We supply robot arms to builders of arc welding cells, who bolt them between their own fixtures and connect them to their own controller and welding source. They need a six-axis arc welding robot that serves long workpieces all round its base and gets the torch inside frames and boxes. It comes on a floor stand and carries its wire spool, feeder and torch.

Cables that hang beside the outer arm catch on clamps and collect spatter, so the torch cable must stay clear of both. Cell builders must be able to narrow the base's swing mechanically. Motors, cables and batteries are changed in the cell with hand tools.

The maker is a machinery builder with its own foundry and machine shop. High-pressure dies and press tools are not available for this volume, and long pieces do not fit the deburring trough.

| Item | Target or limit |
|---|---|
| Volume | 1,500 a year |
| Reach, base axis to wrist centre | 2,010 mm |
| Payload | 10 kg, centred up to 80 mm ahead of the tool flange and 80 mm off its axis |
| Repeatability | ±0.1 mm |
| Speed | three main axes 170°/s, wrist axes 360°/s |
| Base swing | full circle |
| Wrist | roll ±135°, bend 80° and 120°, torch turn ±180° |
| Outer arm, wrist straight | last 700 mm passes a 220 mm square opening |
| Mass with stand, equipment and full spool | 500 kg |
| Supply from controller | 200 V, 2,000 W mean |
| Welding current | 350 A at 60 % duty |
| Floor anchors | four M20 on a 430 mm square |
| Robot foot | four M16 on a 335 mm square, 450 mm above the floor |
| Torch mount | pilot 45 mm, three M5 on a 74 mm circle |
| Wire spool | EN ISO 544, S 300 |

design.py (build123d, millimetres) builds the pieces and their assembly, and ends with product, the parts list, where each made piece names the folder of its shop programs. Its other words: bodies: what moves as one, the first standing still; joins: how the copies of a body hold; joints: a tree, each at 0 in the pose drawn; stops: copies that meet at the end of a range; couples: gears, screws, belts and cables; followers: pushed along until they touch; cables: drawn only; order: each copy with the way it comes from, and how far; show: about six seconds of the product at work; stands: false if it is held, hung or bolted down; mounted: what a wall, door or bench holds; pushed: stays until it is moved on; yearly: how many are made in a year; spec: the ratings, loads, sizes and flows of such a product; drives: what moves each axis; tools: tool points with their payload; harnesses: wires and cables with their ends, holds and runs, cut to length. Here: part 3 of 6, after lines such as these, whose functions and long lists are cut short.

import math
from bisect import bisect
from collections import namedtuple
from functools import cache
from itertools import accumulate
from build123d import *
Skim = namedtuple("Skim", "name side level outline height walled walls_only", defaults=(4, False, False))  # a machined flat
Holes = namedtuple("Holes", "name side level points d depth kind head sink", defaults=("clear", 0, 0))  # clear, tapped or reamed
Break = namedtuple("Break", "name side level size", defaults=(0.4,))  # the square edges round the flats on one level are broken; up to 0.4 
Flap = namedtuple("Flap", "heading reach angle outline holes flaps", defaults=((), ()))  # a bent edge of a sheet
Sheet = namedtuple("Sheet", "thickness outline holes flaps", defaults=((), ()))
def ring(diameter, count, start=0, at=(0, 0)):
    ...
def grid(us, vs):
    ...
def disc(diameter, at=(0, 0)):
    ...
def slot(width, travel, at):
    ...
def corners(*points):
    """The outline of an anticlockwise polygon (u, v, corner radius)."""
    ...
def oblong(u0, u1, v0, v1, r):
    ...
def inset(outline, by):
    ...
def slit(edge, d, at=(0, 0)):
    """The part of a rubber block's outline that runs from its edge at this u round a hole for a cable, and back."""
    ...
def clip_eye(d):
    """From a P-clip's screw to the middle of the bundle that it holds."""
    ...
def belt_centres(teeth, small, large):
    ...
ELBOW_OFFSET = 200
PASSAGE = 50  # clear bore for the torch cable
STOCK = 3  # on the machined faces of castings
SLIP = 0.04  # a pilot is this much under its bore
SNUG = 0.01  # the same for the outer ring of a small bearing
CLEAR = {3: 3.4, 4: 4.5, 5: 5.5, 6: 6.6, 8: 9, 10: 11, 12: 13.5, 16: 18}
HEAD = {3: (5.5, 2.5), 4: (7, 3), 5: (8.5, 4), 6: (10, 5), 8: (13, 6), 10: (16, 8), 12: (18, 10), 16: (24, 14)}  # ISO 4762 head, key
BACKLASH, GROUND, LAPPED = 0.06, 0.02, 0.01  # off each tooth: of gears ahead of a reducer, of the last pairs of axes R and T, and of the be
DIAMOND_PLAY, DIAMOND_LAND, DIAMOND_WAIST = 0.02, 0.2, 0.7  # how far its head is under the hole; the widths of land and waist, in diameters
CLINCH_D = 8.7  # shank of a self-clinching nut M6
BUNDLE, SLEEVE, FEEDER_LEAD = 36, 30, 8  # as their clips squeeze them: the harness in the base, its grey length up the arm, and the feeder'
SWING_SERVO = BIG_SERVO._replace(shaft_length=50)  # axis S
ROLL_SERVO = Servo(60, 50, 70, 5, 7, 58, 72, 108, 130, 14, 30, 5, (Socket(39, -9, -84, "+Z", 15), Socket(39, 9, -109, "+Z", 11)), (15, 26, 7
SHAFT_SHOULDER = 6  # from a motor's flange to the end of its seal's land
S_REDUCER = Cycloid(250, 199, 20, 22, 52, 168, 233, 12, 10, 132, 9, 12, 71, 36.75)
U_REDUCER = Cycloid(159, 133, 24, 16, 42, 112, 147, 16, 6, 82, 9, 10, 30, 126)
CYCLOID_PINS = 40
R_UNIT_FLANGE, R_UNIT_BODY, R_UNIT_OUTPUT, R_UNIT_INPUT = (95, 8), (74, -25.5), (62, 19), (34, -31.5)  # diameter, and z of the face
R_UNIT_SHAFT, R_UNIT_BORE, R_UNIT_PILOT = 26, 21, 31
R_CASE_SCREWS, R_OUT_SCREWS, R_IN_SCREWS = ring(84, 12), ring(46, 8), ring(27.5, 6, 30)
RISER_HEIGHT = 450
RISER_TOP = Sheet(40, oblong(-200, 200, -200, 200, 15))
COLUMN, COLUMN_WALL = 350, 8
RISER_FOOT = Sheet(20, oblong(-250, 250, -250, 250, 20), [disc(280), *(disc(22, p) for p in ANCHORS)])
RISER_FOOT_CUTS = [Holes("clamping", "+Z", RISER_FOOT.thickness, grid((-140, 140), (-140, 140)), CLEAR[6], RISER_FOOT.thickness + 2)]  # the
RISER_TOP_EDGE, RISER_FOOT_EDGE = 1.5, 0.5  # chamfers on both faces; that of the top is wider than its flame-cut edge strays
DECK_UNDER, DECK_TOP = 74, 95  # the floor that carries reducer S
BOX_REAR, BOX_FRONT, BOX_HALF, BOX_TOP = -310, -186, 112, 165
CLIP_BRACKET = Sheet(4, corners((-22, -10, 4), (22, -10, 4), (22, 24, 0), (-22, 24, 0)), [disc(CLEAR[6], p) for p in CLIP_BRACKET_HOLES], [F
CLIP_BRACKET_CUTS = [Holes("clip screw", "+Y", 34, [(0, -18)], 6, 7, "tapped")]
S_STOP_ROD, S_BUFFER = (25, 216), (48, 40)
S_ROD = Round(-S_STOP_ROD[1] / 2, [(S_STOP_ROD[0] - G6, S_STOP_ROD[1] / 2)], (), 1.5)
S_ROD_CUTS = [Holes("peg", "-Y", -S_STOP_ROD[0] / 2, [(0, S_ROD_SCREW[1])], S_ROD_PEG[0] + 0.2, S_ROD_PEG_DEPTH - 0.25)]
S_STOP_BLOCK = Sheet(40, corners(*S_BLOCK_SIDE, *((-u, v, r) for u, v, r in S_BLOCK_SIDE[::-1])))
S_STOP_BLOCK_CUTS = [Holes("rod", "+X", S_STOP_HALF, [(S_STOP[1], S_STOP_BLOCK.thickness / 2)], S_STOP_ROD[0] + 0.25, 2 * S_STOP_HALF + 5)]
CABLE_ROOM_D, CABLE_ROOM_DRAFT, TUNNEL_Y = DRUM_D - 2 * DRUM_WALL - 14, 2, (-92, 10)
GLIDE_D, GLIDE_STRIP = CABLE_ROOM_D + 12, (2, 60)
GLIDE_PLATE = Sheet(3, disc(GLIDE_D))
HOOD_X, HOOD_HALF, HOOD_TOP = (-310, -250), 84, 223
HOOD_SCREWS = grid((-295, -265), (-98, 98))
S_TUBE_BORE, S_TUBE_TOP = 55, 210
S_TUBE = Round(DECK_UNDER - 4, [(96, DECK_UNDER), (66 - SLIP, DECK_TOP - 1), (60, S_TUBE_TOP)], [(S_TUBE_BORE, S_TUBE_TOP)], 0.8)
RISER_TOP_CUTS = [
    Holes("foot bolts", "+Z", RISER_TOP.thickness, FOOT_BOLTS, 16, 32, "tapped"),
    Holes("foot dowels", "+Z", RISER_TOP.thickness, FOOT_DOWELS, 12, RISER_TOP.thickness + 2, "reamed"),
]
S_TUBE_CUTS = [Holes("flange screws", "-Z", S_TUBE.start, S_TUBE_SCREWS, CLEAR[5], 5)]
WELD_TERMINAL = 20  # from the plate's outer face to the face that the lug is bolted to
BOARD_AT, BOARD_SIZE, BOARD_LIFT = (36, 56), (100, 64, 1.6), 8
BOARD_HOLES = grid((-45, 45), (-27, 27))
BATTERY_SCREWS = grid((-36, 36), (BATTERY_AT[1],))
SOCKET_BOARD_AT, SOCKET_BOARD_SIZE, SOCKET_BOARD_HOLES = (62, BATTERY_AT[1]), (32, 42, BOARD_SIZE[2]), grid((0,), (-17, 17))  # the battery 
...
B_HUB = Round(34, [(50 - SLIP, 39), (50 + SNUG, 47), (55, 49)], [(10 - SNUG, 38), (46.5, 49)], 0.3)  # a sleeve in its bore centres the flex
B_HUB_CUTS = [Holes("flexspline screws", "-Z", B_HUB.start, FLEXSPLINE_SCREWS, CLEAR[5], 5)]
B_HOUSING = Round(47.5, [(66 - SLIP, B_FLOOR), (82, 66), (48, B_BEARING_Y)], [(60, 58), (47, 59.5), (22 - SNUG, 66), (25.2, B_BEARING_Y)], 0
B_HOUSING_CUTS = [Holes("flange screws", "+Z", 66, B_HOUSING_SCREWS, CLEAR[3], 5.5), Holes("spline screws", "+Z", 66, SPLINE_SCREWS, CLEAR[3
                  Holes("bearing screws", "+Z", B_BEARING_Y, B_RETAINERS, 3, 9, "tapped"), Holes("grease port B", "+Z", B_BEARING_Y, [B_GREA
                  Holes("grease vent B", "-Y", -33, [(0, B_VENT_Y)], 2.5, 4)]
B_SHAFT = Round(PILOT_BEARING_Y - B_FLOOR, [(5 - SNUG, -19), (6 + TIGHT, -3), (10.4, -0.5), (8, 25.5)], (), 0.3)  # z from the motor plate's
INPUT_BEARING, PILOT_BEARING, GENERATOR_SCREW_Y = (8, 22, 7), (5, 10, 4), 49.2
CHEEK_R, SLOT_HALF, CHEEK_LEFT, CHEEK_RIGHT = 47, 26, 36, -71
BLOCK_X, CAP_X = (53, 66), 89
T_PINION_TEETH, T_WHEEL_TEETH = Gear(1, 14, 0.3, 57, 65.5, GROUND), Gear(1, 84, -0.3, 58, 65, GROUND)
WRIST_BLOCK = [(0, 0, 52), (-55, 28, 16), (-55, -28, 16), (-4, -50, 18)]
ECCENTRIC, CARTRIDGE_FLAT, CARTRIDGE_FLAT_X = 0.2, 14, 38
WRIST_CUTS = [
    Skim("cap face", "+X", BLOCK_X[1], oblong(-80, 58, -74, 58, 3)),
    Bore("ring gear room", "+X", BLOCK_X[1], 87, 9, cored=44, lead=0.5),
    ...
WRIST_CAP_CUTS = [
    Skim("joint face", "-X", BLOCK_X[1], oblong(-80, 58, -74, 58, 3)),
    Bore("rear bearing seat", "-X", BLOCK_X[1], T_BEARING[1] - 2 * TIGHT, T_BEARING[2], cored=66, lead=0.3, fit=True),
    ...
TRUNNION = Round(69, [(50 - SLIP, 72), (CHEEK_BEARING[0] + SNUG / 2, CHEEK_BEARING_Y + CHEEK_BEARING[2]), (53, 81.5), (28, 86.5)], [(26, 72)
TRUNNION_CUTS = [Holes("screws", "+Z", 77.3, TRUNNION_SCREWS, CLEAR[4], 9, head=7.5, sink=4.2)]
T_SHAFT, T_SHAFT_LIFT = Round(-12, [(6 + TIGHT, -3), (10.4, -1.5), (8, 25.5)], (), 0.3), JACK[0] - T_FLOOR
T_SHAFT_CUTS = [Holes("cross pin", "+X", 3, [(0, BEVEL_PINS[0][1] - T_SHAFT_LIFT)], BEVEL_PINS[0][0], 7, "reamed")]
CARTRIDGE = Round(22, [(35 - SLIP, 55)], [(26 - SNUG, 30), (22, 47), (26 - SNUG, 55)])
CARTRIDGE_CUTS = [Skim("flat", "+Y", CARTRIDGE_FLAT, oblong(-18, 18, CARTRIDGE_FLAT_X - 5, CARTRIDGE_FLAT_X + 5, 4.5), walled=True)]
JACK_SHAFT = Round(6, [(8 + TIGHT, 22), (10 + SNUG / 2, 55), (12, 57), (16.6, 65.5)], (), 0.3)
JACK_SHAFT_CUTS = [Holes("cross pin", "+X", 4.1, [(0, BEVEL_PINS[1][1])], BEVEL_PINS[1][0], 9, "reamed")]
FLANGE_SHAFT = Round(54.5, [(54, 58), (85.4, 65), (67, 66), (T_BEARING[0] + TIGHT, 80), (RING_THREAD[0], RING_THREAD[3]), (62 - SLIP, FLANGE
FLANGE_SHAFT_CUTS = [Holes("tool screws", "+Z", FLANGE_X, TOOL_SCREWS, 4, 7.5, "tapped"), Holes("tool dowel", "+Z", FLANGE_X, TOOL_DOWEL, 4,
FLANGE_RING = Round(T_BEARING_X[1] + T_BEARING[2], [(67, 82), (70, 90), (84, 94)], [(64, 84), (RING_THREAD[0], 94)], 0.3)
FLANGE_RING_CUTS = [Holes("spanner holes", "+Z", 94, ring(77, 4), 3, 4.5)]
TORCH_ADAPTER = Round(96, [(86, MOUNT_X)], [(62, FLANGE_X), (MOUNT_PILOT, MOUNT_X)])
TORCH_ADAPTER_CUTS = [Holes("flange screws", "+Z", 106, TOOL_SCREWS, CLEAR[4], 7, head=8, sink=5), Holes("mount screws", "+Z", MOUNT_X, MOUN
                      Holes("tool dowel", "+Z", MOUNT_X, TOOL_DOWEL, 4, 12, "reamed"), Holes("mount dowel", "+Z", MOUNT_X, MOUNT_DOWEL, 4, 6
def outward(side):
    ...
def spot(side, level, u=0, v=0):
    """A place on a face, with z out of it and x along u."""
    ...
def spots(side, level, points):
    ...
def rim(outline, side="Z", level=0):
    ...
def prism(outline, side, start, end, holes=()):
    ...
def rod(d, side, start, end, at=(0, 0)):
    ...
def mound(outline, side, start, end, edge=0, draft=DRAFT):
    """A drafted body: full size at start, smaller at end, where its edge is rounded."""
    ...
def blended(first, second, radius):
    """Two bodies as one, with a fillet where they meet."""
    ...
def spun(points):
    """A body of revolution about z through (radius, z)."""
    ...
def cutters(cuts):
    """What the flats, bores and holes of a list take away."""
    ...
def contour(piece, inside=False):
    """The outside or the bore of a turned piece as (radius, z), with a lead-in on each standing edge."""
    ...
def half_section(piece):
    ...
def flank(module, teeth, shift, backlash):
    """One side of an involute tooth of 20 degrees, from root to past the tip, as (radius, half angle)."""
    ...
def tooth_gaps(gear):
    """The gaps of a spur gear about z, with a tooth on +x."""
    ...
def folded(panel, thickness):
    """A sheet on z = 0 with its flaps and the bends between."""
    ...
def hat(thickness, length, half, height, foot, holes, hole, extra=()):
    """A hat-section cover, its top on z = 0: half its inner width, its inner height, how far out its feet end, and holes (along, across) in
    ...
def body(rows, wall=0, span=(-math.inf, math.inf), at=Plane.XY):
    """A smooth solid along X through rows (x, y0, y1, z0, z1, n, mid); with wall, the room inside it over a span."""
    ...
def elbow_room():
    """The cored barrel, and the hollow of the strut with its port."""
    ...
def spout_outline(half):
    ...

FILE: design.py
@cache
def elbow_skin():
    with BuildPart() as part:
        strut = mound(STRUT, "Y", 0, ELBOW_LEFT, 12).fuse(mound(STRUT, "Y", 0, U_FACE + 6, 12)).solid()
        add(blended(strut, rod(BARREL_D, "X", 0, 400, R_AXIS), 6))  # strut and barrel
        add([block(x0, x1, -90, 90, 112, 290) for x0, x1 in ((-1, BARREL_X[0] - STOCK), (BARREL_X[1] + STOCK, 401))], mode=Mode.SUBTRACT)
        add([mound(disc(2 * ELBOW_R), "Y", 0, ELBOW_LEFT - 4, 10), mound(disc(2 * ELBOW_R), "Y", 0, U_FACE - STOCK)])  # hub
        add(mound(SIDE_BOX, "Y", 0, SIDE_BOX_Y - STOCK, draft=1.02))
        add(mound(SIDE_BOX, "Y", 0, ELBOW_LEFT - 2, 12))
        for pad, left, right in ((oblong(-62, 8, 60, FEEDER_PAD_Z + STOCK, 6), 18, -62), *((oblong(x - 13, x + 13, 250, TOP_PAD_Z + STOCK, 4), 20, -20) for x, _ in TOP_PADS)):
            add([mound(pad, "Y", 0, left, 2), mound(pad, "Y", 0, right, 2)])
        add([mound(oblong(BARREL_X[1] - 14, BARREL_X[1] + STOCK, 262, ELBOW_OFFSET + R_ZERO + 5, 3), "Y", 0, side, 2) for side in (-9, 9)])  # zero lug R
        add(mound([(*U_ZERO, 12), (-24, -80, 18)], "Y", U_FACE + 21, U_FACE + 1, 2))  # zero lug U
        add(mound(U_POST, "Y", 0, U_STOP_Y - STOCK))  # post of stop U
        add(mound(oblong(BARREL_X[0], FEEDER_CLIP[0] + 10, U_STOP[1], FEEDER_CLIP[2] + STOCK + 1.5, 3), "Y", 0, U_STOP_Y + 1, 2, 1.02))  # its rib, for a clip
        add(mound(oblong(FEEDER_CLIP[0], NOZZLE[0], U_STOP[1], U_STOP[1] + 22, 3), "Y", 0, U_STOP_Y + 2, draft=1.02))  # its web to the side box
        add(mound(spout_outline(27), "Y", U_FACE + 16, SIDE_BOX_Y - STOCK))  # ledge under the side cover's spout
        add(mound(disc(148), "Y", ELBOW_LEFT + 1, U_MOTOR_Y + STOCK, 2, 2), mode=Mode.SUBTRACT)  # well of motor U
        add(mound(disc(128), "Y", U_FACE - 5, U_FACE + U_REDUCER.back + 7, draft=2), mode=Mode.SUBTRACT)  # room for reducer U and its crank gears
        add(mound(disc(89), "Y", U_FACE + 20, U_MOTOR_Y + 5, draft=2), mode=Mode.SUBTRACT)
        add(mound(inset(SIDE_BOX, 16), "Y", SIDE_BOX_Y - 5, SIDE_FLOOR, 6, 2), mode=Mode.SUBTRACT)  # cable room
        add(spot("+X", 0, *R_MOTOR) * spun([(0, R_BOSS_X), (54.5, R_BOSS_X), (54.5, 226), (47, 234), (47, 262), (42, 274), (0, 274)]))  # round drive R
        add(mound(oblong(R_BOSS_X - 1, 236, 232, 258, 6), "Y", 0, R_MOTOR[0] - 29, 3))
        add(mound(oblong(R_SLEEVE_FLAT_X - 15, R_SLEEVE_FLAT_X + 15, 225, R_PAD_Z + STOCK + 1, 5), "Y", 0, R_MOTOR[0] - 31, 2))
    return part.part


def make_elbow_housing():
    with BuildPart() as part:
        add(elbow_skin())
        for room in elbow_room():
            add(room, mode=Mode.SUBTRACT)
        add(cutters(ELBOW_CUTS + ELBOW_TAPS), mode=Mode.SUBTRACT)
    return part.part


AT_NOZZLE = Pos(NOZZLE[0], NOZZLE_Y, NOZZLE[1]) * Rot(0, 90 - NOZZLE_ANGLE, 0)  # z out of the mouth


def side_cover_outside(joint):
    with BuildPart() as part:
        add(mound(inset(SIDE_BOX, 2), "Y", joint, SIDE_COVER_Y + 12, draft=SIDE_COVER_DRAFT))
        add(mound(inset(SIDE_BOX, 2 + (joint - SIDE_COVER_Y - 12) * math.tan(math.radians(SIDE_COVER_DRAFT))), "Y", SIDE_COVER_Y + 12, SIDE_COVER_Y, 4, 45))  # bevelled crown
        add(mound(spout_outline(30), "Y", joint, SIDE_COVER_Y + 2, 3, SIDE_COVER_DRAFT))
    return part.part


@cache
def side_cover_skin():
    joint, (half, floor, inner) = SIDE_BOX_Y + 2, SPOUT_SEAT
    with BuildPart() as part:
        add(side_cover_outside(joint))
        add(mound(inset(SIDE_BOX, 16), "Y", joint + 1, SIDE_COVER_Y + 6, 6, 2), mode=Mode.SUBTRACT)
        add(AT_NOZZLE * mound(oblong(3 - half, half - 3, -70, 20, 14), "Y", joint + 1 - NOZZLE_Y, floor + 3, 10, 2), mode=Mode.SUBTRACT)  # way of the harness
        add(AT_NOZZLE * mound(oblong(-half - 1, half + 1, inner - 1, inner + CLAMP_T + 1, 2), "Y", joint + 1 - NOZZLE_Y, floor, draft=1.1), mode=Mode.SUBTRACT)
        rear, front, (low, high) = SIDE_WAY_X, SIDE_WAY_X + SIDE_WAY_T, SIDE_WAY_Z
        add(mound(oblong(front - 6, front + 6, low - 6, high + 9, 2), "Y", SIDE_COVER_Y + 5, joint, draft=1.1))
        add(mound(oblong(rear - 1, front + 1, low - 1, high + 1, 1), "Y", joint + 1, SIDE_WAY_Y[0], draft=1.1), mode=Mode.SUBTRACT)  # groove of the block
        add(mound(oblong(rear - 16, front + 10, low + 2, high - 2, 2), "Y", joint + 1, SIDE_WAY_Y[0] + 2.5, draft=1.1), mode=Mode.SUBTRACT)  # lead way
    return part.part


def make_side_cover():
    with BuildPart() as part:
        add(side_cover_skin())
        add(cutters(SIDE_COVER_CUTS), mode=Mode.SUBTRACT)
    return part.part


@cache
def tube_skin():
    with BuildPart() as part:
        flanged = blended(body(TUBE_ROWS), mound(disc(BARREL_D), "X", TUBE_X[0] - STOCK, TUBE_X[0] + TUBE_FLANGE + 2, 4), 3)
        add(blended(flanged, mound(JOINT_FLANGE, "X", TUBE_X[1] + STOCK, TUBE_X[1] - TUBE_FLANGE - 2, 4), 3))
        add(mound(oblong(TUBE_X[0] + 6, TUBE_X[1] - 6, -SPINE_HALF, SPINE_HALF, 10), "Z", 45, SPINE_TOP, 6, 6))  # spine
        add(mound(oblong(TUBE_X[0] - 2, TUBE_X[0] + TUBE_FLANGE, -9, 9, 3), "Z", 60, R_ZERO + 5, 2, 2))  # zero lug
    return part.part


def tube_room():
    """The core narrows at both ends, where the screw seats are milled into the sides."""
    rows = [row if row in TUBE_ROWS[2:4] else (row[0], -TUBE_FLAT, TUBE_FLAT, *row[3:]) for row in TUBE_ROWS]
    return [body(rows, TUBE_WALL, (TUBE_X[0] + 16, TUBE_X[1] - 16)), rod(68, "X", TUBE_X[0] - 10, TUBE_X[1] + 10), prism(LEAD_GROOVE, "X", TUBE_X[1] - 28, TUBE_X[1] + 10)]


def make_forearm_tube():
    with BuildPart() as part:
        add(tube_skin())
        add(tube_room(), mode=Mode.SUBTRACT)
        add(cutters(TUBE_CUTS), mode=Mode.SUBTRACT)
    return part.part


@cache
def fork_casting():
    gap = lambda x: [(x + 56, -2, 56), (990, -55, 20), (1200, -55, 20), (1200, 34, 20)]
    opening = lambda wall: Solid.make_loft([rim(inset(gap(x), -wall), "Z", z) for x, z in ((812, -56), (882, 86))], ruled=True)
    neck = corners((-70, -22, 14), (-52, -33, 14), (52, -33, 14), (70, -22, 14), (70, 50, 14), (44, 70, 14), (-44, 70, 14), (-70, 50, 14))
    rooms = prism(corners((796, -23, 6), (858, -23, 6), (900, 70, 6), (796, 70, 6)), "Y", -72, 47) - opening(8)
    rooms += [prism(MOTOR_ROOM, "Y", -82, B_FLOOR + 3), prism(oblong(742, 812, -23, 20, 6), "Y", -58, 47)]
    rooms += Solid.make_loft([rim(oblong(-42, 42, -58, 55, 16), "X", 706), rim(oblong(-56, 50, -29, 58, 16), "X", 760)], ruled=True)  # hollow of the neck
    duct = rod(PASSAGE + 9, "X", 700, 900) + rod(68, "X", 700, 709) + prism(oblong(738, 900, -20, 20, 8), "Z", -60, -15)  # the wall that shuts the passage off from motors and belts
    with BuildPart() as part:
        add([mound(FORK_SIDE, "Y", 0, FORK_LEFT + STOCK), mound(FORK_SIDE, "Y", 0, FORK_RIGHT - STOCK, draft=1.05)])
        add(opening(0), mode=Mode.SUBTRACT)  # the opening between the sides
        add(Solid.make_loft([rim(JOINT_FLANGE, "X", TUBE_X[1] - STOCK), rim(JOINT_FLANGE, "X", TUBE_X[1] + 10), rim(neck, "X", 775)], ruled=True))
        add(mound(disc(B_BOSS_D, WRIST_AT), "Y", 56, FORK_INNER[0] - STOCK, draft=2))  # boss of reducer B
        add(mound(disc(B_BOSS_D, WRIST_AT), "Y", -77, FORK_INNER[1] + STOCK, draft=2))
        add(mound(inset(FORK_SIDE, 9.5), "Y", FORK_LEFT + 4, B_FLOOR + 2, draft=2), mode=Mode.SUBTRACT)  # belt rooms
        add(mound(inset(FORK_SIDE, 9.5), "Y", FORK_RIGHT - 4, -81, draft=2), mode=Mode.SUBTRACT)
        add(rooms - duct, mode=Mode.SUBTRACT)
        add(rod(PASSAGE + 1, "X", TUBE_X[1] - 10, 900), mode=Mode.SUBTRACT)  # passage of the torch cable
        add(rod(55, "Y", FORK_RIGHT, FORK_LEFT, WRIST_AT), mode=Mode.SUBTRACT)
    return part.part


def make_fork():
    with BuildPart() as part:
        add(fork_casting())
        add(cutters(FORK_CUTS + FORK_TAPS), mode=Mode.SUBTRACT)
    return part.part


def fork_cover_cuts(way):
    inner, outer = ("-Y", "+Y")[::way]
    return [Skim("joint face", inner, 0, oblong(715, 1140, -60, 90, 3), 2), Break("joint face", inner, 0),
            Holes("screws", outer, way * FORK_COVER_SEAT, FORK_COVER_SCREWS, CLEAR[4], 9, head=12, sink=COVER_DEPTH - FORK_COVER_SEAT + 0.5)]


@cache
def fork_cover_casting(way):
    """The left cover for way = 1 and its mirror image for -1, with the joint face on y = 0."""
    with BuildPart() as part:
        add(mound(inset(FORK_SIDE, 1.2), "Y", -1, COVER_DEPTH, 6, 2))
        add(mound(inset(FORK_SIDE, 13.5), "Y", -2, COVER_DEPTH - 4, 3, 3), mode=Mode.SUBTRACT)
        if way < 0:
            mirror(about=Plane.XZ, mode=Mode.REPLACE)
    return part.part


def make_left_fork_cover():
    with BuildPart() as part:
        add(fork_cover_casting(1))
        add(cutters(fork_cover_cuts(1)), mode=Mode.SUBTRACT)
    return part.part


def make_right_fork_cover():
    with BuildPart() as part:
        add(fork_cover_casting(-1))
        add(cutters(fork_cover_cuts(-1)), mode=Mode.SUBTRACT)
    return part.part


@cache
def wrist_casting():
    face = BLOCK_X[1] + 2
    with BuildPart() as part:
        add(prism([(0, 0, CHEEK_R - 1), (face, -CHEEK_R - 0.5, 0), (face, CHEEK_R + 0.5, 0)], "Y", CHEEK_RIGHT - 5, CHEEK_LEFT + 5))  # cheeks
        add(prism(corners((-50, CHEEK_RIGHT - 1.3, 0), (face, CHEEK_RIGHT - 3.5, 0), (face, CHEEK_LEFT + 3.5, 0), (-50, CHEEK_LEFT + 1.3, 0)), "Z", -60, 60), mode=Mode.INTERSECT)
        add(prism(corners((-70, -SLOT_HALF - 2, 5), (BLOCK_X[0] - 3, 0.5 - SLOT_HALF, 18), (BLOCK_X[0] - 3, SLOT_HALF - 0.5, 18), (-70, SLOT_HALF + 2, 5)), "Z", -60, 60), mode=Mode.SUBTRACT)  # slot for the torch cable
        fillet([e for e in part.edges() if abs((e @ 0.5).Y) <= SLOT_HALF + 2 and (e @ 0.5).X < BLOCK_X[0] - 2.5 and (e.geom_type != GeomType.LINE or abs((e % 0.5).Z) < 0.5)], 3)
        add(mound(WRIST_BLOCK, "X", face, BLOCK_X[0], 3))
        add(mound(disc(46), "X", 38, face + 2, draft=2), mode=Mode.SUBTRACT)
    return part.part


def make_wrist_body():
    with BuildPart() as part:
        add(wrist_casting())
        add(cutters(WRIST_CUTS), mode=Mode.SUBTRACT)
    return part.part


@cache
def wrist_cap_casting():
    with BuildPart() as part:
        add(mound(WRIST_BLOCK, "X", BLOCK_X[1] - 2, 83, 4, 2))
        add(mound(disc(92), "X", 80, CAP_X + 2, draft=2))
        add(mound(disc(69), "X", CAP_X + 3, BLOCK_X[1] - 3, draft=2), mode=Mode.SUBTRACT)
    return part.part


def make_wrist_cap():
    with BuildPart() as part:
        add(wrist_cap_casting())
        add(cutters(WRIST_CAP_CUTS), mode=Mode.SUBTRACT)
    return part.part


# ================================================================ riser and sheet metal
def plate_edges(plate, size):
    return [Break("upper face", "+Z", plate.thickness, size), Break("lower face", "-Z", 0, size)]


def make_riser_foot():
    with BuildPart() as part:
        add(folded(RISER_FOOT, RISER_FOOT.thickness))
        chamfer(part.faces().filter_by(Axis.Z).edges(), RISER_FOOT_EDGE)
        add(cutters(RISER_FOOT_CUTS), mode=Mode.SUBTRACT)
    return part.part


def make_riser_column():
    with BuildPart() as part:
        with BuildSketch():
            RectangleRounded(COLUMN, COLUMN, 2 * COLUMN_WALL)
            RectangleRounded(COLUMN - 2 * COLUMN_WALL, COLUMN - 2 * COLUMN_WALL, COLUMN_WALL, mode=Mode.SUBTRACT)
        extrude(amount=RISER_HEIGHT - RISER_TOP.thickness - RISER_FOOT.thickness)
    return part.part


def make_riser_top():
    with BuildPart() as part:
        add(folded(RISER_TOP, RISER_TOP.thickness))
        chamfer(part.faces().filter_by(Axis.Z).edges(), RISER_TOP_EDGE)
        add(cutters(RISER_TOP_CUTS), mode=Mode.SUBTRACT)
    return part.part


def end_flap(heading, length, half, drop):
    return Flap(heading, length / 2, -90, corners((0, -half, 0), (drop, -half, 2), (drop, half, 2), (0, half, 0)))


HOOD_LENGTH, CHANNEL_LENGTH = HOOD_X[1] - HOOD_X[0], CHANNEL_Z[1] - CHANNEL_Z[0]
BATTERY_HOOD = hat(2, HOOD_LENGTH, HOOD_HALF - 2, HOOD_TOP - BOX_TOP - 2, 107, [(x - sum(HOOD_X) / 2, y) for x, y in HOOD_SCREWS if y > 0], CLEAR[5], [end_flap(0, HOOD_LENGTH, HOOD_HALF - 5, HOOD_TOP - BOX_TOP - 5)])
HARNESS_COVER = hat(2, CHANNEL_LENGTH - 8, CHANNEL_HALF, CHANNEL_HALF, 49, [(z - sum(CHANNEL_Z) / 2, x) for x, z in CHANNEL_SCREWS if x > 0], CLEAR[6])

HARNESS_CLAMP = Sheet(CLAMP_T, oblong(-CHANNEL_HALF, CHANNEL_HALF, -CHANNEL_HALF - 2, CHANNEL_HALF + CLAMP_SEAT, 3) + slit(-CHANNEL_HALF, SLEEVE))  # slit to go round the harness; the cover squeezes it by 2
# The side cover squeezes its two slit blocks by 1.5
ELBOW_GROMMET = Sheet(CLAMP_T, oblong(-SPOUT_SEAT[0], SPOUT_SEAT[0], SPOUT_SEAT[1] - 1.5, SIDE_BOX_Y - NOZZLE_Y, 1) + slit(-SPOUT_SEAT[0], SLEEVE))
LEAD_BLOCK = oblong(SIDE_WAY_Y[0] - 1.5, SIDE_WAY_Y[1], *SIDE_WAY_Z, 1)
LEAD_GROMMET = Sheet(SIDE_WAY_T, LEAD_BLOCK[:2] + slit(SIDE_WAY_Y[1], *SIDE_WRIST) + LEAD_BLOCK[2:] + slit(SIDE_WAY_Y[0] - 1.5, *SIDE_TRUNK))


def sheet_piece(sheet, cuts=()):
    with BuildPart() as part:
        add(folded(sheet, sheet.thickness))
        if cuts:
            add(cutters(cuts), mode=Mode.SUBTRACT)
    return part.part


def make_connector_plate():
    return sheet_piece(CONNECTOR_PLATE, CONNECTOR_PLATE_CUTS)


def make_battery_hood():
    return sheet_piece(BATTERY_HOOD)


def make_turret_cover():
    return sheet_piece(TURRET_COVER, TURRET_COVER_CUTS)


def make_shelf_cover():
    return sheet_piece(SHELF_COVER)


def make_plug_guard():
    return sheet_piece(PLUG_GUARD)


def make_glide_plate():
    return sheet_piece(GLIDE_PLATE)


def make_elbow_grommet():
    return sheet_piece(ELBOW_GROMMET)


def make_lead_ring():
    return sheet_piece(LEAD_RING)


def make_lead_grommet():
    return sheet_piece(LEAD_GROMMET)


def make_spool_bracket():
    return sheet_piece(SPOOL_BRACKET)


def make_harness_cover():
    return sheet_piece(HARNESS_COVER)


@cache
def make_harness_clamp():
    return sheet_piece(HARNESS_CLAMP)


def make_port_cover():
    return sheet_piece(PORT_COVER)


def make_feeder_bracket():
    return sheet_piece(FEEDER_BRACKET, FEEDER_BRACKET_CUTS)


@cache
def make_motor_plate():
    return sheet_piece(MOTOR_PLATE, MOTOR_PLATE_CUTS)


def make_clip_bracket():
    return sheet_piece(CLIP_BRACKET, CLIP_BRACKET_CUTS)


def make_s_stop_block():
    return sheet_piece(S_STOP_BLOCK, S_STOP_BLOCK_CUTS)


@cache
def make_zero_cover():
    return sheet_piece(ZERO_COVER)


def bare_board(size, holes):
    with BuildPart() as part:
        with BuildSketch():
            Rectangle(*size[:2])
            with Locations(*holes):
                Circle(1.6, mode=Mode.SUBTRACT)
        extrude(amount=size[2])
    return part.part


def make_battery_board():
    return bare_board(BOARD_SIZE, BOARD_HOLES)


def make_socket_board():
    return bare_board(SOCKET_BOARD_SIZE, SOCKET_BOARD_HOLES)


# ================================================================ turned pieces and gears
def keyway_reach(servo):
    """From the axis to the bottom of a hub's keyway, DIN 6885."""
    return servo.shaft / 2 + {5: 2.3, 6: 2.8}[servo.key]


def turned_piece(piece, cuts=(), gear=None, keyed_to=None):
    with BuildPart() as part:
        revolve(half_section(piece), Axis.Z)
        if gear:
            add(tooth_gaps(gear), mode=Mode.SUBTRACT)
        if keyed_to:
            with BuildSketch(Plane.XY.offset(piece.start)):
                Rectangle(keyway_reach(keyed_to), keyed_to.key, align=(Align.MIN, Align.CENTER))
            extrude(amount=piece.outside[-1][1] - piece.start, mode=Mode.SUBTRACT)
        if cuts:
            add(cutters(cuts), mode=Mode.SUBTRACT)
    return part.part


def eccentric_piece(piece, throw, cuts):
    """A sleeve whose outside lies off its bore, toward +y."""
    with BuildPart() as part:
        revolve(Pos(0, throw) * half_section(piece._replace(inside=())), Axis((0, throw, 0), (0, 0, 1)))
        if piece.inside:
            add(spun([(0, piece.start), *contour(piece, True), (0, piece.inside[-1][1])]), mode=Mode.SUBTRACT)
        add(cutters(cuts), mode=Mode.SUBTRACT)
    return part.part


def make_s_cable_tube():
    return turned_piece(S_TUBE, S_TUBE_CUTS)


def make_s_stop_rod():
    return turned_piece(S_ROD, S_ROD_CUTS)


def make_s_wheel():
    return turned_piece(S_WHEEL, S_WHEEL_CUTS, S_WHEEL_TEETH)


def make_s_pinion():
    return turned_piece(S_PINION, (), S_PINION_TEETH, SWING_SERVO)


def make_r_guide_tube():
    return turned_piece(R_TUBE, R_TUBE_CUTS)


def make_lead_cap():
    return turned_piece(LEAD_CAP, LEAD_CAP_CUTS + LEAD_CAP_TAPS)


def make_torch_tube():
    with BuildPart() as part:
        with BuildSketch(Plane.XY.offset(TORCH_TUBE_X[0])):
            Circle(TORCH_TUBE_D / 2)
            Circle(PASSAGE / 2, mode=Mode.SUBTRACT)
        extrude(amount=TORCH_TUBE_X[1] - TORCH_TUBE_X[0])
        add(cutters(TORCH_TUBE_HOLES), mode=Mode.SUBTRACT)
    return part.part


def make_tube_bush():
    return turned_piece(TUBE_BUSH)


def make_r_wheel():
    return turned_piece(R_WHEEL, R_WHEEL_CUTS, R_WHEEL_TEETH)


def make_r_pinion():
    return turned_piece(R_PINION, R_PINION_CUTS, R_PINION_TEETH)


def make_r_coupling():
    return turned_piece(R_COUPLING, R_COUPLING_CUTS + R_COUPLING_TAPS, keyed_to=ROLL_SERVO)


def make_r_drive_sleeve():
    return eccentric_piece(R_SLEEVE, R_ECCENTRIC, R_SLEEVE_CUTS + R_SLEEVE_TAPS)


def make_r_bearing_cap():
    return turned_piece(R_CAP, R_CAP_CUTS)


def make_roll_flange():
    return turned_piece(ROLL_FLANGE, ROLL_FLANGE_CUTS)


def make_b_hub():
    return turned_piece(B_HUB, B_HUB_CUTS)


def make_b_housing():
    return turned_piece(B_HOUSING, B_HOUSING_CUTS)


def make_b_input_shaft():
    return turned_piece(B_SHAFT, SHAFT_FLATS)


def make_t_input_shaft():
    return turned_piece(T_SHAFT, T_SHAFT_CUTS + SHAFT_FLATS)


def make_trunnion():
    return turned_piece(TRUNNION, TRUNNION_CUTS)


def make_cartridge():
    return eccentric_piece(CARTRIDGE, ECCENTRIC, CARTRIDGE_CUTS)


def make_pinion_shaft():
    return turned_piece(JACK_SHAFT, JACK_SHAFT_CUTS, T_PINION_TEETH)


def make_flange_shaft():
    return turned_piece(FLANGE_SHAFT, FLANGE_SHAFT_CUTS, T_WHEEL_TEETH)


def make_flange_ring():
    return turned_piece(FLANGE_RING, FLANGE_RING_CUTS)


def make_torch_adapter():
    return turned_piece(TORCH_ADAPTER, TORCH_ADAPTER_CUTS)


# ================================================================ standard parts
def pipe(outside, inside, start, end):
    return prism(disc(outside), "Z", start, end, [disc(inside)] if inside else [])


def block(x0, x1, y0, y1, z0, z1):
    return Solid.make_box(x1 - x0, y1 - y0, z1 - z0, Plane((x0, y0, z0)))


def hexagon(across, start, end):
    return prism(corners(*((*p, 0) for p in ring(across / math.cos(math.pi / 6), 6))), "Z", start, end)


def built(solids, less=()):
    with BuildPart() as part:
        add(list(solids))
        if less:
            add(list(less), mode=Mode.SUBTRACT)
    return part.part


@cache
def make_screw(d, length):
    """ISO 4762."""
    head, key = HEAD[d]
    tip = min(0.12 * d, 0.6)
    return built([spun([(0, -length), (d / 2 - tip, -length), (d / 2, tip - length), (d / 2, 0), (head / 2, 0), (head / 2, 0.9 * d), (head / 2 - 0.09 * d, d), (0, d)])], [hexagon(key, 0.45 * d, d)])


@cache
def make_set_screw(d, length):
    """ISO 4026."""
    tip = min(0.12 * d, 0.6)
    return built([spun([(0, -length), (d / 2 - tip, -length), (d / 2, tip - length), (d / 2, 0), (0, 0)])], [hexagon(d / 2, -0.4 * length, 0)])


@cache
def make_dowel(d, length):
    return built([spun([(0, 0), (0.4 * d, 0), (d / 2, 0.1 * d), (d / 2, length - 0.1 * d), (0.4 * d, length), (0, length)])])


def make_diamond_pin(d, length, shank, play=DIAMOND_PLAY):
    """A dowel whose head is relieved to two lands, on +y and -y."""
    land, waist = DIAMOND_LAND * d / 2, DIAMOND_WAIST * d / 2
    half = [(land, -d / 2, 0), (waist, 0, 0), (land, d / 2, 0)]
    head = prism(corners(*half, *((-u, -v, r) for u, v, r in half)), "Z", shank, length) & rod(d - play, "Z", shank, length)
    return built([make_dowel(d + SNUG, length)], [rod(2 * d, "Z", shank, length) - head])


@cache
def make_washer(bore, outside, thickness):
    return built([pipe(outside, bore, 0, thickness)])


@cache
def make_inner_ring(bore, outside, width):
    return built([pipe(bore + 0.32 * (outside - bore), bore, 0, width)])


@cache
def make_outer_ring(bore, outside, width):
    return built([pipe(outside, bore + 0.32 * (outside - bore) + (0.4 if bore < 20 else 0.1), 0, width)])


@cache
def make_flanged_ring(bore, outside, width):
    return built([make_outer_ring(bore, outside, width), pipe(outside + 3, outside - 1, 0, 1.5)])


def make_r_bearing_outer_ring():
    p, h, c = R_BEARING_PITCH / 2, R_BEARING_ROLLER * 0.707, R_BEARING_B / 2
    with BuildPart() as ring:
        with BuildSketch(Plane.XZ):
            with BuildLine():  # the V is the rollers' track
                Polyline((p + 0.25, 0), (R_BEARING_OD / 2, 0), (R_BEARING_OD / 2, R_BEARING_B), (p + 0.25, R_BEARING_B), (p + 0.25, c + h), (p + 0.25 + h, c), (p + 0.25, c - h), close=True)
            make_face()
        revolve(axis=Axis.Z)
        chamfer(ring.edges().filter_by(GeomType.CIRCLE).group_by(SortBy.RADIUS)[-1], R_BEARING_B * 0.05)
        with BuildSketch(Plane.XZ):  # the seam, if this is the split ring
            with Locations((R_BEARING_SEAM / 2, c)):
                Rectangle(0.8, R_BEARING_B * 0.04)
        revolve(axis=Axis.Z, mode=Mode.SUBTRACT)
    return ring.part


def make_r_bearing_inner_ring():
    p, h, c = R_BEARING_PITCH / 2, R_BEARING_ROLLER * 0.707, R_BEARING_B / 2
    with BuildPart() as ring:
        with BuildSketch(Plane.XZ):
            with BuildLine():  # the row of crossed rollers is drawn as one ridge on this ring
                Polyline((R_BEARING_D / 2, 0), (p - 0.25, 0), (p - 0.25, c - h), (p, c - h), (p + h, c), (p, c + h), (p - 0.25, c + h), (p - 0.25, R_BEARING_B), (R_BEARING_D / 2, R_BEARING_B), close=True)
            make_face()
        revolve(axis=Axis.Z)
        chamfer(ring.edges().filter_by(GeomType.CIRCLE).group_by(SortBy.RADIUS)[0], R_BEARING_B * 0.05)
        with BuildSketch(Plane.XZ):  # the seam, if this is the split ring
            with Locations((R_BEARING_SEAM / 2, c)):
                Rectangle(0.8, R_BEARING_B * 0.04)
        revolve(axis=Axis.Z, mode=Mode.SUBTRACT)
    return ring.part


def make_lip_seal(shaft, outside, width):
    """A lip seal, its air side on z = 0."""
    profile = [(0.2, 0), (0.95, 0), (1, 0.1), (1, 1), (0.75, 1), (0.72, 0.3), (0.35, 0.3), (0.42, 0.9), (0.2, 0.95), (0, 0.75), (0, 0.65), (0.2, 0.28)]
    return built([spun([(shaft / 2 + a * (outside - shaft) / 2, b * width) for a, b in profile])])


@cache
def make_grease_nipple():
    """DIN 71412 A, M6."""
    return built([hexagon(7, 0, 3), spun([(0, -5.5), (3, -5.5), (3, 3), (2.2, 6), (3.25, 8), (2, 10), (0, 10)])], [rod(1.5, "Z", -6, 11)])


@cache
def make_stop_pad():
    length, width, height = STOP_PAD
    pad = mound(oblong(-length / 2, length / 2, -width / 2, width / 2, 4), "Z", 0, height, 2)
    return built([pad], [hole for p in STOP_PAD_SCREWS for hole in (rod(CLEAR[5], "Z", 0, height, p), rod(9.5, "Z", STOP_PAD_PLATE, height, p))])


@cache
def make_s_buffer():
    r, bore, height = S_BUFFER[0] / 2, (S_STOP_ROD[0] - 0.6) / 2, S_BUFFER[1]
    return built([spun([(bore, 0), (r - 2.5, 0), (r, 2.5), (r, height), (bore, height)])])


def make_u_buffer():
    d, height = U_BUFFER
    return built([mound(disc(d), "Z", 0, height, 3, 0), rod(23.9, "Z", -8, 0)], [rod(CLEAR[12], "Z", -8, height), rod(20, "Z", height - 13, height)])


@cache
def make_flanged_screw():
    """ISO 7380-2 M3x6."""
    return built([spun([(0, -6), (1.2, -6), (1.5, -5.7), (1.5, 0), (3.45, 0), (3.45, 0.7), (2.6, 0.7), (1.5, 1.65), (0, 1.65)])], [hexagon(2, 0.6, 2)])


@cache
def make_bell_mouth():
    """It sits in a tube's end, on z = 0, and rounds its edge."""
    with BuildPart() as part:
        add([pipe(66, S_TUBE_BORE - 3, 0, 7), pipe(S_TUBE_BORE - 0.1, S_TUBE_BORE - 3, -20, 0)])
        fillet(part.edges().group_by(Axis.Z)[-1].sort_by(SortBy.RADIUS)[0], 6)
    return part.part


@cache
def make_conduit_bush():
    bore, neck, collar, thickness = CONDUIT_BUSH
    return built([pipe(collar, bore, 0, thickness), pipe(neck, bore, 0.1 - SPOOL_BRACKET.thickness / 2, 0)])


def make_glide_strip():
    thickness, height = GLIDE_STRIP
    wall = [(CABLE_ROOM_D / 2 - (z + STOCK + 1) * math.tan(math.radians(CABLE_ROOM_DRAFT)), z) for z in (GLIDE_PLATE.thickness + 1, GLIDE_PLATE.thickness + 1 + height)]
    return built([spun(wall + [(r - thickness, z) for r, z in wall[::-1]])], [block(-CABLE_ROOM_D, 0, *TUNNEL_Y, 0, DECK_UNDER)])


def make_lead_seal():
    return built([prism(LEAD_WINDOW, "Z", 0, LEAD_SEAL_T, [disc(WRIST_LEAD_D, p) for p in LEAD_SEAL_HOLES])])


@cache
def make_p_clip(d):
    """Its screw on the z axis, the bundle along y on the -x side."""
    x, _, z = clip_eye(d)
    return built([rod(2 * z - 0.2, "Y", -7.5, 7.5, (x, z)), block(x, 6, -7.5, 7.5, 0, 2)], [rod(d, "Y", -8, 8, (x, z)), rod(6.4, "Z", -1, 3)])


def make_nut(d, across, height):
    """ISO 4032."""
    return built([hexagon(across, 0, height)], [rod(d, "Z", 0, height)])


def make_spring_pin(d, length):
    """ISO 8752, as it sits in its hole."""
    return built([pipe(d, 0.6 * d, 0, length)], [block(0, d, -0.1, 0.1, 0, length)])


def make_clinch_nut():
    return built([pipe(11, 6, 0, 4), pipe(CLINCH_D, 6, -0.9, 0)])


def make_grommet(bore, seat, length, lip, collar=3):
    """A rubber bush, its collar on z = 0 and its seat below; with a lip it snaps behind a sheet."""
    under = [(seat / 2 + lip, -length), (seat / 2, -length - 4), (bore / 2, -length - 4)] if lip else [(bore / 2, -length)]
    return built([spun([(bore / 2, 6), (seat / 2 + 1, 6), (seat / 2 + collar, 3), (seat / 2 + collar, 0), (seat / 2, 0), (seat / 2, -length), *under])])


def pulley_radius(teeth):
    return teeth * BELT_PITCH / math.tau - 0.38


@cache
def make_pulley(teeth):
    """The large one is recessed, so that its belt runs over the bearing."""
    r, top = pulley_radius(teeth), 1 + PULLEY_FACE
    grooves = [rod(1.8, "Z", 1, top, p) for p in ring(2 * r - 0.7, teeth)]
    wheel = [pipe(18, 8, top + 1, top + 1 + PULLEY_HUB), pipe(2 * r, 8, 0, top), *(pipe(2 * r + 4.5, 8, z, z + 1) for z in (0, top))]
    return built(wheel, [*grooves, *(rod(4, side, 0, 10, (0, PULLEY_SCREW_Z)) for side in "XY"), *[rod(32, "Z", 0, PULLEY_RECESS)] * (r > 20)])


def make_belt(teeth, small, large):
    """Its back, round the driven pulley at the origin and the motor's on +x; the teeth are left off."""
    path = [(0, 0, pulley_radius(large)), (belt_centres(teeth, small, large), 0, pulley_radius(small))]
    return built([prism(inset(path, -1.2), "Z", -BELT_WIDTH / 2, BELT_WIDTH / 2, [path])])


def make_bevel_gear(teeth, mate, bore, hub, back, pin, pin_turn=0):
    """A straight bevel gear of module 1 about z, its apex at the origin and a tooth on +x."""
    cone, outer = math.atan2(teeth, mate), math.hypot(teeth, mate) / 2
    inner, virtual = outer - 5, teeth / math.cos(cone)
    lay = lambda s, h: (s * math.sin(cone) + s / outer * h * math.cos(cone), s * math.cos(cone) - s / outer * h * math.sin(cone))
    toe, heel = lay(inner, -1.3), lay(outer, -2)
    blank = spun([(bore / 2, toe[1]), toe, lay(inner, 0.9), lay(outer, 0.9), heel, (hub / 2, heel[1]), (hub / 2, back), (bore / 2, back)])
    side = [(r * math.cos(math.pi / virtual - t) - virtual / 2, r * math.sin(math.pi / virtual - t)) for r, t in flank(1, virtual, 0, LAPPED)]
    gap = side + [(h, -t) for h, t in side[::-1]]
    cutter = Solid.make_loft([Wire.make_polygon([(lay(s, h)[0], t * s / outer, lay(s, h)[1]) for h, t in gap]) for s in (inner - 1, outer + 1)], ruled=True)
    pin_hole = Rot(0, 0, pin_turn) * rod(pin[0], "X", -hub, hub, (0, pin[1]))
    return built([blank], [pin_hole, *(Rot(0, 0, 360 * (k + 0.5) / teeth) * cutter for k in range(teeth))])


# ================================================================ servo motors: flange face on z = 0, shaft along +z
def octagon(across, cut, r=2):
    a, b = across / 2, cut * math.sqrt(0.5) - across / 2
    return corners(*((u, v, r) for u, v in ((a, -b), (a, b), (b, a), (-b, a), (-a, b), (-a, -b), (-b, -a), (b, -a))))


def socket_pods(servo, z0, z1):
    pods = []
    for x, y, z, side, d in (s for s in servo.sockets if z0 < s.z <= z1):
        if side == "+X":
            pods += [block(0.3 * servo.body, x - 8, y - d / 2 - 2, y + d / 2 + 2, z - d / 2 - 2, z + d / 2 + 2), rod(d, "X", x - 8, x, (y, z))]
        else:
            neck, back = z - outward(side) * 4, z - outward(side) * (d + 6)
            pods += [block(0.3 * servo.body, x + d / 2 + 0.5, y - d / 2 - 0.5, y + d / 2 + 0.5, *sorted((neck, back))), rod(d, "Z", neck, z, (x, y))]
    return pods


def pilot_height(servo):
    return 2.5 if servo.square < 80 else 4


def seal_level(servo):
    return pilot_height(servo) - servo.seal[2]


@cache
def make_servo_stator(servo):
    half, wide = servo.square / 2, servo.body
    case = [prism(oblong(-half, half, -half, half, 0.17 * servo.square if half > 40 else 3), "Z", -servo.flange, 0), rod(servo.pilot - SLIP, "Z", 0, pilot_height(servo)),
            prism(octagon(wide, wide, wide / 12), "Z", -servo.stator, -servo.flange)]
    flutes = [Rot(0, 0, turn) * block(wide / 2 - wide / 40, wide, (k - 0.2) * wide / 10, (k + 0.2) * wide / 10, -0.5 * servo.stator, -servo.flange - 6) for turn in (90, 180, 270) for k in (-1, 0, 1)]
    room = [rod(0.5 * wide + 1, "Z", 8 - servo.stator, -servo.flange - 6), rod(servo.shaft + 0.1, "Z", -servo.stator, 5)]
    room += [rod(servo.seal[1], "Z", seal_level(servo), 5)] if servo.seal else []
    return built(case + socket_pods(servo, -servo.stator, 0), [*flutes, *room, *(rod(CLEAR[servo.screw], "Z", -servo.flange, 0, p) for p in ring(servo.circle, 4, 45))])

@cache
def make_servo_brake(servo):
    wide = servo.body
    fins = [Rot(0, 0, turn) * block(0.45 * wide, wide, -wide / 50, wide / 50, -servo.brake, -servo.stator - 8) for turn in range(45, 316, 15)]
    return built([rod(0.98 * wide, "Z", -servo.brake, -servo.stator), *socket_pods(servo, -servo.brake, -servo.stator)],
                 [*fins, rod(servo.shaft + 0.1, "Z", -servo.brake, -servo.stator), rod(0.56 * wide + 1, "Z", -servo.stator - 10.2, -servo.stator - 5.8)])


@cache
def make_servo_encoder(servo):
    wide = 0.76 * servo.body
    cap = mound(octagon(wide, 1.15 * wide, wide / 8), "Z", -servo.brake, -servo.length, wide / 20)
    return built([cap, *socket_pods(servo, -servo.length, -servo.brake)], [rod(0.5 * servo.body, "Z", 5 - servo.length, -servo.brake)])


@cache
def make_servo_rotor(servo):
    """Shaft with magnets, brake disc, code disc, and key or flats."""
    solids = [rod(servo.shaft, "Z", -servo.brake - 8, servo.shaft_length), rod(0.5 * servo.body, "Z", 9 - servo.stator, -servo.flange - 7),
              rod(0.56 * servo.body, "Z", -servo.stator - 10, -servo.stator - 6), rod(0.42 * servo.body, "Z", -servo.brake - 8, -servo.brake - 6)]
    solids += [rod(servo.seal[0], "Z", seal_level(servo) + 0.5, SHAFT_SHOULDER)] if servo.seal else []
    key = [block(0, keyway_reach(servo) - 0.3, -servo.key / 2, servo.key / 2, 0.3 * servo.shaft_length, servo.shaft_length - 2)] if servo.key else []
    return built(solids + key, [rod(6, "Z", servo.shaft_length - 16, servo.shaft_length)] if servo.key > 5 else [] if servo.key else cutters(SHAFT_FLATS))


# ================================================================ reducers
# Two-stage cycloidal units: the flange's seat on z = 0, the output on +z. Teeth and lobes are left off, and discs and cranks move with the carrier
def cycloid_levels(size):
    """Bore of the case, where the two discs begin and end, and the circle of the cranks."""
    bore = size.pilot - 16
    return bore, -size.back + 14, size.front - 26, (bore + size.bore) / 2 - 2


def input_pitch(size):
    """The pitch diameter of the input gear that gives the unit its ratio."""
    return cycloid_levels(size)[3] / (1 + (size.ratio - 1) / CYCLOID_PINS)


@cache
def make_cycloid_case(size):
    bore, low, high, _ = cycloid_levels(size)
    case = [pipe(size.outside, bore, 0, size.flange), pipe(size.pilot - SLIP, bore, -size.back, size.front - 6)]
    pins = [rod(5, "Z", low, high, p) for p in ring(bore, CYCLOID_PINS)]
    return built(case + pins, [rod(CLEAR[size.screw], "Z", 0, size.flange, p) for p in ring(size.circle, size.count, 180 / size.count)])


@cache
def make_cycloid_carrier(size):
    bore, low, high, circle = cycloid_levels(size)
    plates = [pipe(bore - 20.1, size.bore, -size.back, low), pipe(bore - 20.1, size.bore, high, size.front), pipe(size.output - SLIP, size.bore, high + 12.05, size.front)]
    holes = [rod(size.out_screw, "Z", size.front - 21, size.front, p) for p in ring(size.out_circle, size.out_count)]
    return built([*plates, *(rod(bore / 7, "Z", low, high, p) for p in ring(circle, 3, 60))], [*holes, *(rod(bore / 10, "Z", -size.back, high + 4, p) for p in ring(circle, 3))])


@cache
def make_cycloid_bearing(size):
    bore = cycloid_levels(size)[0]
    return built([pipe(bore, bore - 20, 0, 12)])


@cache
def make_cycloid_disc(size, way):
    bore, low, high, circle = cycloid_levels(size)
    z0, z1 = sorted(((low + high) / 2, low if way > 0 else high))
    holes = [*(rod(bore / 7 + 5, "Z", z0, z1, p) for p in ring(circle, 3, 60, (way, 0))), *(rod(bore / 6, "Z", z0, z1, p) for p in ring(circle, 3, 0, (way, 0)))]
    return built([Pos(way, 0) * pipe(bore - 7.2, size.bore + 8, z0, z1)], holes)


@cache
def make_cycloid_crank(size):
    bore, low, high, circle = cycloid_levels(size)
    middle, geared = (low + high) / 2, size.bore < 50
    gear = [rod(circle - input_pitch(size), "Z", -size.back - 8, -size.back - 1)] if geared else []
    return built([rod(bore / 10, "Z", -size.back - geared, high + 4), rod(bore / 6, "Z", low, middle, (1, 0)), rod(bore / 6, "Z", middle, high, (-1, 0)), *gear])


def cycloid_bearing_places(size):
    _, low, high, _ = cycloid_levels(size)
    return [Pos(0, 0, low - 12), Pos(0, 0, high)]


def cycloid_crank_places(size):
    return [Pos(*p) for p in ring(cycloid_levels(size)[3], 3)]


def make_input_gear(size, servo, gap):
    """The reducer's keyed input gear, in the frame of its motor, whose flange lies gap behind the reducer's seat. Its teeth stand ahead of the shaft's end."""
    solids = [pipe(size.bore - 1, servo.shaft, 6, servo.shaft_length), pipe(size.bore - 1, CLEAR[6], servo.shaft_length, gap - size.back - 9),
              pipe(input_pitch(size) - 0.4, CLEAR[6], gap - size.back - 9, gap - size.back)]
    return built(solids, [block(0, keyway_reach(servo), -servo.key / 2, servo.key / 2, 0, servo.shaft_length)])


def make_centre_gear():
    """The hollow input of reducer S, which wheel S is screwed to."""
    top, low = S_FACE - S_WHEEL.start, cycloid_levels(S_REDUCER)[1]
    solids = [pipe(S_REDUCER.bore - 0.1, 62, top, 10), pipe(98, 62, top, -S_REDUCER.back - 0.1), pipe(70 - SLIP, 62, top - 4, top), pipe(S_REDUCER.bore + 5, 62, low + 0.1, low + 3)]
    return built(solids, [rod(4, "Z", top, top + 6, p) for p in S_WHEEL_SCREWS])


# Closed strain wave unit of axis R: the flange's seat on z = 0, the output on +z
def make_roll_reducer_case():
    (flange, thickness), (across, back), (output, front) = R_UNIT_FLANGE, R_UNIT_BODY, R_UNIT_OUTPUT
    holes = [rod(output + 0.9, "Z", 2, front), rod(R_UNIT_SHAFT + 0.9, "Z", back, front), *(rod(3.5, "Z", 0, thickness, p) for p in R_CASE_SCREWS)]
    return built([rod(across - SLIP, "Z", back, front - 1), rod(flange, "Z", 0, thickness)], holes)


def make_roll_reducer_output():
    output, front = R_UNIT_OUTPUT
    return built([pipe(output, R_UNIT_SHAFT + 0.9, 2.3, front)], [rod(R_UNIT_PILOT, "Z", front - 1, front), *(rod(4, "Z", front - 6, front, p) for p in R_OUT_SCREWS)])


def make_roll_reducer_input():
    collar, back = R_UNIT_INPUT
    solids = [pipe(R_UNIT_SHAFT, R_UNIT_BORE, back, R_UNIT_OUTPUT[1] + 1), pipe(collar - SNUG, R_UNIT_BORE, back, R_UNIT_BODY[1] - 0.4)]
    return built(solids, [rod(3, "Z", back, back + 4.5, p) for p in R_IN_SCREWS])


# Strain wave cup set of size 17 for axis B, drawn along z where it lies along y
def make_circular_spline():
    return built([pipe(60 - SLIP, 44, 51.5, 58)], [rod(3, "Z", 51, 58, p) for p in SPLINE_SCREWS])


def make_flexspline():
    return built([pipe(27.2, 10, 38, 41), pipe(43.6, 26, 40.4, 41), pipe(43.6, 42.4, 41, 57.5)], [rod(CLEAR[5], "Z", 38, 41, p) for p in FLEXSPLINE_SCREWS])


def make_wave_generator():
    return built([pipe(42.3, 6, 51.5, 57.5), pipe(14, 6, 47, 58)], [rod(3, "X", 0, 8, (0, GENERATOR_SCREW_Y))])


# ================================================================ connectors and battery: the plate's outer face on z = 0, for the battery its inner face
@cache
def make_panel_socket(span):
    half = span / 2
    flange = prism(oblong(-half - 5, half + 5, -21.5, 21.5, 4), "Z", 0, 4, [disc(CLEAR[4], p) for p in grid((-half, half), (-16, 16))])
    return built([flange, prism(oblong(5 - half, half - 5, -21.5, 21.5, 5), "Z", 4, 28), prism(oblong(9.5 - half, half - 9.5, -17, 17, 3), "Z", -12, 0)], [block(11.5 - half, half - 11.5, -15, 15, 16, 28)])


@cache
def make_hood_plug(span):
    half = span / 2
    levers = [prism(oblong(-half - 0.5, half + 0.5, 30, 44, 4), "Y", y, y + 3) for y in (-24, 21)]
    return built([block(11.5 - half, half - 11.5, -15, 15, 16, 28), mound(oblong(5 - half, half - 5, -21.5, 21.5, 9), "Z", 28, 88, 5, 2), *levers, hexagon(32, 88, 100), rod(28, "Z", 100, 112)])


def make_bulkhead(thread, outside, inside):
    """A round socket or union that a nut holds in its hole."""
    return built([hexagon(thread + 5, 0, 5), rod(thread + 2, "Z", 5, outside), rod(thread, "Z", -inside, 0)], [rod(thread / 2, "Z", 4, outside)])


def make_welding_socket():
    return built([make_bulkhead(20, 30, WELD_TERMINAL)], [rod(10, "Z", -WELD_TERMINAL, 18 - WELD_TERMINAL)])


@cache
def make_panel_nut(thread):
    return built([hexagon(thread + 5, 0, 4)], [rod(thread, "Z", 0, 4)])


def make_battery():
    cells = [rod(18, "X", -26, 26, (y, 10)) for y in (-9.5, 9.5)]
    return built([prism(oblong(-42, 42, -20, 20, 4), "Z", 0, 2, [disc(CLEAR[3], (u, 0)) for u, _ in BATTERY_SCREWS]), block(-29, 29, -20, 20, 2, 11), *cells])


# ================================================================ welding equipment
# The spool's axis is z, from the bracket's face
def make_spool_spindle():
    return built([rod(44, "Z", 0, 3), rod(24, "Z", 3, 120), rod(34, "Z", 120, 126)], [rod(12, "Z", 0, 28)])


def make_spool_hub():
    return built([pipe(100, 24.1, 3, 8), pipe(50, 24.1, 8, 120)])


def make_spool_nut():
    return built([prism(octagon(72, 72, 6), "Z", 0, 9, [disc(50)])])


def make_spool():
    cheeks = [pipe(SPOOL_D, SPOOL_BORE, z, z + 4) for z in (0, SPOOL_WIDTH - 4)]
    return built([*cheeks, pipe(SPOOL_BORE + 8, SPOOL_BORE, 0, SPOOL_WIDTH), pipe(130, 122, 0, SPOOL_WIDTH)])


def make_wire_coil():
    return built([pipe(208, 130, 4, SPOOL_WIDTH - 4)])


def make_feeder_body():
    """Foot, gear plate, rolls, guides, pressure arms and straightener, drawn where they stand on the elbow."""
    foot, wire, mid = FEEDER_PAD_Z + FEEDER_BRACKET.thickness, ELBOW_OFFSET, FEEDER_MIDDLE
    sole = corners((-130, -65, 4), (8, -65, 4), (8, -49, 4), (-76, -49, 4), (-76, 4, 4), (20, 4, 4), (20, 54, 4), (-130, 54, 4))
    solids = [prism(sole, "Z", foot, foot + 8, [slot(CLEAR[6], 20, p) for p in FEEDER_SCREWS]),
              prism(corners((mid - 80, foot + 4, 3), (mid + 30, foot + 4, 3), (mid + 66, 160, 12), (mid + 66, 250, 12), (mid - 62, 240, 12)), "Y", 8, 26),
              *(block(mid + x - 6, mid + x + 6, -22, 8, wire - 9, wire + 9) for x in (-48, 0, 48)),  # inlet, centre and outlet guides
              *(prism(oblong(mid + x - 22, mid + x + 22, wire + 33, wire + 44, 4), "Y", -24, 8) for x in (-24, 24)),  # pressure arms
              *(solid for x in (-36, 36) for solid in (rod(8, "Z", wire + 40, wire + 56, (mid + x, -12)), rod(18, "Z", wire + 52, wire + 76, (mid + x, -12)))),  # their knobs
              block(FEEDER_X[0] + 12, mid - 50, -6, 12, wire - 24, wire + 24), *(rod(16, "Y", -18, -6, (FEEDER_X[0] + x, wire + z)) for x, z in ((24, -9), (35, 9), (46, -9))),  # straightener
              rod(16, "X", FEEDER_X[0], FEEDER_X[0] + 14, R_AXIS), rod(36, "X", mid + 52, FEEDER_X[1], R_AXIS), rod(18, "Y", CURRENT_SCREW[1], 9, CURRENT_SCREW[::2]),
              block(-62, -36, -48, 9, 120, 144), rod(18, "X", -36, FEEDER_SOCKET_AT[0], FEEDER_SOCKET_AT[1:])]  # inlet, outlet and sockets
    holes = [rod(8, "Y", CURRENT_SCREW[1], CURRENT_SCREW[1] + 15, CURRENT_SCREW[::2]), *(rod(CLEAR[4], "Y", 8, 26, p) for p in VALVE_SCREWS + FEED_MOTOR_SCREWS)]
    holes += [rod(POWER_PIN[0], "X", FEEDER_X[1] - POWER_PIN[1] - 1, FEEDER_X[1], R_AXIS), rod(6, "Y", 0, 19, (PIN_SCREW_X, wire))]
    roll = spun([(0, 0), (15, 0), (15, 7), (14, 8), (15, 9), (15, 18), (7, 18), (7, 24), (10, 25), (10, 33), (0, 34)])
    return built(solids + [at * roll for at in spots("-Y", 8, FEEDER_ROLLS)], holes)


def make_feeder_motor():
    return built([mound(oblong(-100, -20, 160, 236, 22), "Y", 26, 70, 6), mound(disc(62, (-104, 72)), "Z", 120, 250, 8)], [rod(4, "Y", 26, 36, p) for p in FEED_MOTOR_SCREWS])
